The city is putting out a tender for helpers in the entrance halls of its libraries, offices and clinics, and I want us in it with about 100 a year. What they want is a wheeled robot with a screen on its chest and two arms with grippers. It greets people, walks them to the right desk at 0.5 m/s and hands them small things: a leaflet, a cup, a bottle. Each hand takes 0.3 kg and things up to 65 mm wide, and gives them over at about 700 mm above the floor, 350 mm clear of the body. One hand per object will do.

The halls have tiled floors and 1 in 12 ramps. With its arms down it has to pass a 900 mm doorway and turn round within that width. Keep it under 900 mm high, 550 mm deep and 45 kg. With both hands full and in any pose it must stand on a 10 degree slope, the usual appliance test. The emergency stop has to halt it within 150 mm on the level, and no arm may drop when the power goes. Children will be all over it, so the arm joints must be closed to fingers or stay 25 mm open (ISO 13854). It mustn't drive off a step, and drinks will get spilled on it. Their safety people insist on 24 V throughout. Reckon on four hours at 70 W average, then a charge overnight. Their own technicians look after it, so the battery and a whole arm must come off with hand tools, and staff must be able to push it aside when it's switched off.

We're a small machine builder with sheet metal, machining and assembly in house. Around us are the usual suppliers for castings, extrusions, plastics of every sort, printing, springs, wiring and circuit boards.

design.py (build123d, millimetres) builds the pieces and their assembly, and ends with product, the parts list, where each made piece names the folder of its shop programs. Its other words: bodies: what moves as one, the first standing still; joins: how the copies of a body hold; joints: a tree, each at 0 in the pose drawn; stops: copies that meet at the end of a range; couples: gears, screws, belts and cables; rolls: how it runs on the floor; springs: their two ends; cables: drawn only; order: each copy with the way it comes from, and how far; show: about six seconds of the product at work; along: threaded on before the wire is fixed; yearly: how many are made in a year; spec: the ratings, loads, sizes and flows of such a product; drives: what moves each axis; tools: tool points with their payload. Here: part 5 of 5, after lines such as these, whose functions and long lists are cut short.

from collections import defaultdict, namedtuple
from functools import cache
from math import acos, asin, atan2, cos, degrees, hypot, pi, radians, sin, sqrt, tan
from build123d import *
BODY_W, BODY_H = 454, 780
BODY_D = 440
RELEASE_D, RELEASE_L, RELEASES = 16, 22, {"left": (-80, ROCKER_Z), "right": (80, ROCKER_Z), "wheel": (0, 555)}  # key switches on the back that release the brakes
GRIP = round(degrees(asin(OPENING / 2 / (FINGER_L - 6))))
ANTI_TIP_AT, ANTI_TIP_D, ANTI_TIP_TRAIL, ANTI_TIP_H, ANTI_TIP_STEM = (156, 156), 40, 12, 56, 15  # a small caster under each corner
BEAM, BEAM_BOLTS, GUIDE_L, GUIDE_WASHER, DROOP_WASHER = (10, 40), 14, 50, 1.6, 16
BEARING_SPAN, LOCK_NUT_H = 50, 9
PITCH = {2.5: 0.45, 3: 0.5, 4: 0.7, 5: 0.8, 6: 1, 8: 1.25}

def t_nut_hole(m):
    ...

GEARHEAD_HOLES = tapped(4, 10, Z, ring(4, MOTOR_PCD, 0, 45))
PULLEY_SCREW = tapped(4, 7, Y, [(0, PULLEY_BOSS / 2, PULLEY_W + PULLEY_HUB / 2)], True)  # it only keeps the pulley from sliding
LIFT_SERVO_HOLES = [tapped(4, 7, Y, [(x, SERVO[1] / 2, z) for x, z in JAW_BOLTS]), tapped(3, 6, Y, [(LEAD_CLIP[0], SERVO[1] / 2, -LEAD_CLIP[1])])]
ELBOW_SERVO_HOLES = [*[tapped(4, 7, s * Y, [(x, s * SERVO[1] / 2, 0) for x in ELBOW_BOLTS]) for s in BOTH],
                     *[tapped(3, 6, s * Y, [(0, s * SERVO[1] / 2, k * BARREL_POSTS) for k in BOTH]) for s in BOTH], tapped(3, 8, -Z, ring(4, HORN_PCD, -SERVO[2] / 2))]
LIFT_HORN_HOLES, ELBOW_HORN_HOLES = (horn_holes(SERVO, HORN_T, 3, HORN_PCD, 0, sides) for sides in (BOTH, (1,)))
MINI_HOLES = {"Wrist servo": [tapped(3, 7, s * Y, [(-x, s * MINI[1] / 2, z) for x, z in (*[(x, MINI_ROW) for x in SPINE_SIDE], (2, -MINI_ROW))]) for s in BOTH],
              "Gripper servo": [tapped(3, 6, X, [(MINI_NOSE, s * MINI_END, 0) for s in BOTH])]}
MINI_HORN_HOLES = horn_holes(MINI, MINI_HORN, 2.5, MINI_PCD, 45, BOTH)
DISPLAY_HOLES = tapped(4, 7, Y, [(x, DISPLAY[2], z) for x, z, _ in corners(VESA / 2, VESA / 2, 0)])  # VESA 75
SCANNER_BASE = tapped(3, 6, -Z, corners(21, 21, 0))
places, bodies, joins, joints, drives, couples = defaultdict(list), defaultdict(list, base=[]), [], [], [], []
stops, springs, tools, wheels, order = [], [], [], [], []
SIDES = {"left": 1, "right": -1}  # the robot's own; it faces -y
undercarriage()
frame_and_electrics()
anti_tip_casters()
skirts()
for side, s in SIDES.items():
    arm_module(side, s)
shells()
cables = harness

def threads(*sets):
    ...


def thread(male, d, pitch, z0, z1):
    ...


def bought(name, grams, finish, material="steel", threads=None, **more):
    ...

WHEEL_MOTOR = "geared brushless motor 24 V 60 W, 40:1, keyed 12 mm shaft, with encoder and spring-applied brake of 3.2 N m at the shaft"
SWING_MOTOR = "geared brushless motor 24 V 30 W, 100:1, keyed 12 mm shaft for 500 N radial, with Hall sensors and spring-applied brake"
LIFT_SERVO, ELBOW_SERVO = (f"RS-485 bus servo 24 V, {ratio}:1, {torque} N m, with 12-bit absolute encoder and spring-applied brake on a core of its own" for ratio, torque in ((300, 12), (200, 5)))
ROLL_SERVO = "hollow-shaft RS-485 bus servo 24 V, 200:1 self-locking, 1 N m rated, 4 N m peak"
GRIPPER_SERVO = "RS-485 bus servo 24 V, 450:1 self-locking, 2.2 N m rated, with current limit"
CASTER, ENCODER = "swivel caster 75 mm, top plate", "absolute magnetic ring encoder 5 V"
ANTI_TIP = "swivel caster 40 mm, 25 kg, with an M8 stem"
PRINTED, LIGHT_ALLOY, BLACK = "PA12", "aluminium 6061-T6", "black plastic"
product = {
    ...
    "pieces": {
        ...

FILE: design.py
        **{name: bought(f"T-slot nut M{m} with spring ball, slot 6", 3, "zinc steel", threads=threads(t_nut_hole(m))) for name, m in (("T-nut", 4), ("T-nut M5", 5))},
        "Pivot screw": bought("shoulder screw ISO 7379 10 x 25, M8", 28, "blackened steel", threads=thread(True, 8, 1.25, -25, -38)),
        "Guide screw": bought("shoulder screw ISO 7379 8 x 50, M6", 27, "blackened steel", threads=thread(True, 6, 1, -GUIDE_L, -GUIDE_L - 11)),
        "Pivot bush": bought("flanged polymer bush 10 x 12 x 10", 1, "grey plastic", "acetal"),
        "Finger bush": bought("flanged polymer bush 3 x 4.5 x 3", 0.1, "grey plastic", "acetal"),
        "Circlip": bought("circlip DIN 472 32 x 1.2", 2, "blackened steel", "spring steel", flexible=True),
        "Axle washer": bought("shaft end washer 6.6 x 25 x 4", 14, "zinc steel"),
        "Key 5x5x20": bought("parallel key DIN 6885 A 5 x 5 x 20", 4, "steel"),
        "Key 8x7x18": bought("parallel key DIN 6885 A 8 x 7 x 18", 7, "steel"),
        "Lock nut": bought("lock nut KMK 6, M30 x 1.5, with locking insert", 55, "blackened steel", threads=thread(False, 30, 1.5, 0, LOCK_NUT_H)),
        "Grommet": bought("rubber grommet for an 18 mm hole", 1, "black rubber", "rubber"),
        "Wheel": bought("polyurethane wheel 150 x 40, keyed bore 15", 650, "black rubber", "aluminium"),
        "Wheel gearmotor": bought(WHEEL_MOTOR, 1180, "steel", threads=threads(GEARHEAD_HOLES)),
        "Wheel gearmotor shaft": bought(WHEEL_MOTOR, 27, "steel"),
        "Caster plate": bought(CASTER, 150, "zinc steel"),
        "Caster fork": bought(CASTER, 160, "black paint"),
        "Caster wheel": bought(CASTER, 110, "dark grey plastic", "PA6"),
        "Anti-tip stem": bought(ANTI_TIP, 25, "zinc steel", threads=thread(True, 8, PITCH[8], 0, ANTI_TIP_STEM)),
        "Anti-tip fork": bought(ANTI_TIP, 32, "black paint"),
        "Anti-tip wheel": bought(ANTI_TIP, 20, BLACK, "PA6"),
        "Cable clip": bought("nylon P-clip for a 5 mm cable", 0.5, BLACK, "PA6"),
        "Safety edge": bought("miniature safety edge, self-adhesive, 610 long, with 8k2 end resistor", 70, "black rubber", "rubber EPDM"),
        "Release switch": bought("key switch 16 mm, spring return, IP65, one make contact 36 V 2 A", 25, "chrome", threads=thread(True, RELEASE_D, 1, 0, -12)),
        "Release nut": bought("panel nut M16 x 1", 0.5, BLACK, "PA6", thread(False, RELEASE_D, 1, 0, 3)),
        "Swing gearmotor": bought(SWING_MOTOR, 1050, "steel", threads=threads(GEARHEAD_HOLES)),
        "Swing gearmotor shaft": bought(SWING_MOTOR, 42, "steel"),
        "Pulley 24": bought("toothed pulley HTD 5M, 24 teeth, for a 15 belt, flanged, keyed bore 12", 65, "aluminium", "aluminium", threads(PULLEY_SCREW)),
        "Pulley 72": bought("toothed pulley HTD 5M, 72 teeth, for a 15 belt, bore 30 with a DIN 6885 keyway of 8", 230, "aluminium", "aluminium"),
        "Belt": bought("toothed belt HTD 475-5M-15", 27, "black rubber", "rubber"),
        "Encoder ring": bought(ENCODER, 50, "blackened steel"),
        "Encoder head": bought(ENCODER, 5, BLACK, "PBT-GF30"),
        "Lift servo": bought(LIFT_SERVO, 450, "black paint", "aluminium", threads(*LIFT_SERVO_HOLES)),
        "Lift servo output": bought(LIFT_SERVO, 60, "steel", threads=threads(*LIFT_HORN_HOLES)),
        "Elbow servo": bought(ELBOW_SERVO, 380, "black paint", "aluminium", threads(*ELBOW_SERVO_HOLES)),
        "Elbow servo output": bought(ELBOW_SERVO, 35, "steel", threads=threads(*ELBOW_HORN_HOLES)),
        "Wrist servo": bought(ROLL_SERVO, 72, "black paint", "aluminium", threads(*MINI_HOLES["Wrist servo"])),
        "Wrist servo output": bought(ROLL_SERVO, 9, "aluminium", "aluminium", threads(*MINI_HORN_HOLES)),
        "Gripper servo": bought(GRIPPER_SERVO, 78, "black paint", "aluminium", threads(*MINI_HOLES["Gripper servo"])),
        "Gripper servo output": bought(GRIPPER_SERVO, 10, "aluminium", "aluminium", threads(*MINI_HORN_HOLES)),
        "Battery": bought("LiFePO4 battery pack 24 V 15 Ah, with handle, protection board and thermistor", 3800, "blue plastic", "ABS"),
        "Display": bought("touch display 10.4 inch, 12 V 8 W", 900, "#14424a plastic", "glass", threads(DISPLAY_HOLES)),
        "Computer": bought("fanless computer 12 V 20 W, with audio amplifier", 750, "dark grey paint", "aluminium"),
        "Motor driver": bought("dual brushless motor driver 24 V 2 x 8 A, CAN", 150, "blue paint", "aluminium"),
        "Converter": bought("DC-DC converter 24 V to 12 V 8 A", 170, "aluminium", "aluminium"),
        "Laser scanner": bought("laser scanner 5 V 2 W, USB", 105, BLACK, "PC", threads(SCANNER_BASE)),
        "Sonar": bought("ultrasonic sensor 5 V, 16 mm", 10, BLACK, "ABS"),
        "Cliff sensor": bought("time-of-flight distance sensor 5 V, output 0.5 to 4.5 V, 12 mm barrel", 6, BLACK, "ABS"),
        "Camera": bought("USB camera module with microphone, 5 V", 6, "aluminium", "aluminium"),
        "Speaker": bought("loudspeaker 4 ohm 3 W, 45 mm", 45, "black paint"),
        "Fan": bought("fan 50 x 50 x 15, 24 V 1 W", 25, BLACK, "PBT-GF30"),
        "Fan guard": bought("wire finger guard for a 50 mm fan", 6, "chrome"),
        "Ring terminal": bought("ring terminal M3, 1.5 mm2", 0.6, "zinc steel", "copper"),
        "Stop button": bought("emergency stop button 22 mm, latching, two break contacts", 45, "red plastic", "PA6", thread(True, 22, 1, 0, -14)),
        "Button nut": bought("panel nut M22 x 1", 2, BLACK, "PA6", thread(False, 22, 1, 0, 5)),
    },
    "bodies": bodies,
    "joins": joins,
    "joints": joints,
    "stops": stops,
    "couples": couples,
    "springs": springs,
    "drives": drives,
    "tools": tools,
    "rolls": {"along": [0, -1, 0], "wheels": wheels},
    "cables": cables,
    "order": order,
    "show": [
        {"move": {"roll": 250, "left swing": 30, "left elbow": 50, "left grip": GRIP, "right lift": 30, "right swing": 35}, "seconds": 1.4},
        {"move": {"left swing": 55, "left elbow": 35, "left wrist": 90, "right lift": 85, "right swing": 80, "right elbow": 40}, "seconds": 1.3},
        {"move": {"left grip": 3, "right elbow": 60, "right wrist": -60, "right grip": GRIP}, "seconds": 1},
        {"move": {"left swing": 85, "left elbow": 15, "left lift": 20, "right elbow": 35, "right wrist": 40}, "seconds": 1.2},
        {"move": {"roll": 0, **{f"{side} {axis}": 0 for side in SIDES for axis in ("swing", "lift", "elbow", "wrist", "grip")}}, "seconds": 1.9},
    ],
    "spec": {"grams": 34000, "size": [788, BODY_D + 25, BODY_H], "volts": 24, "watts": 70, "run_hours": 4},
}
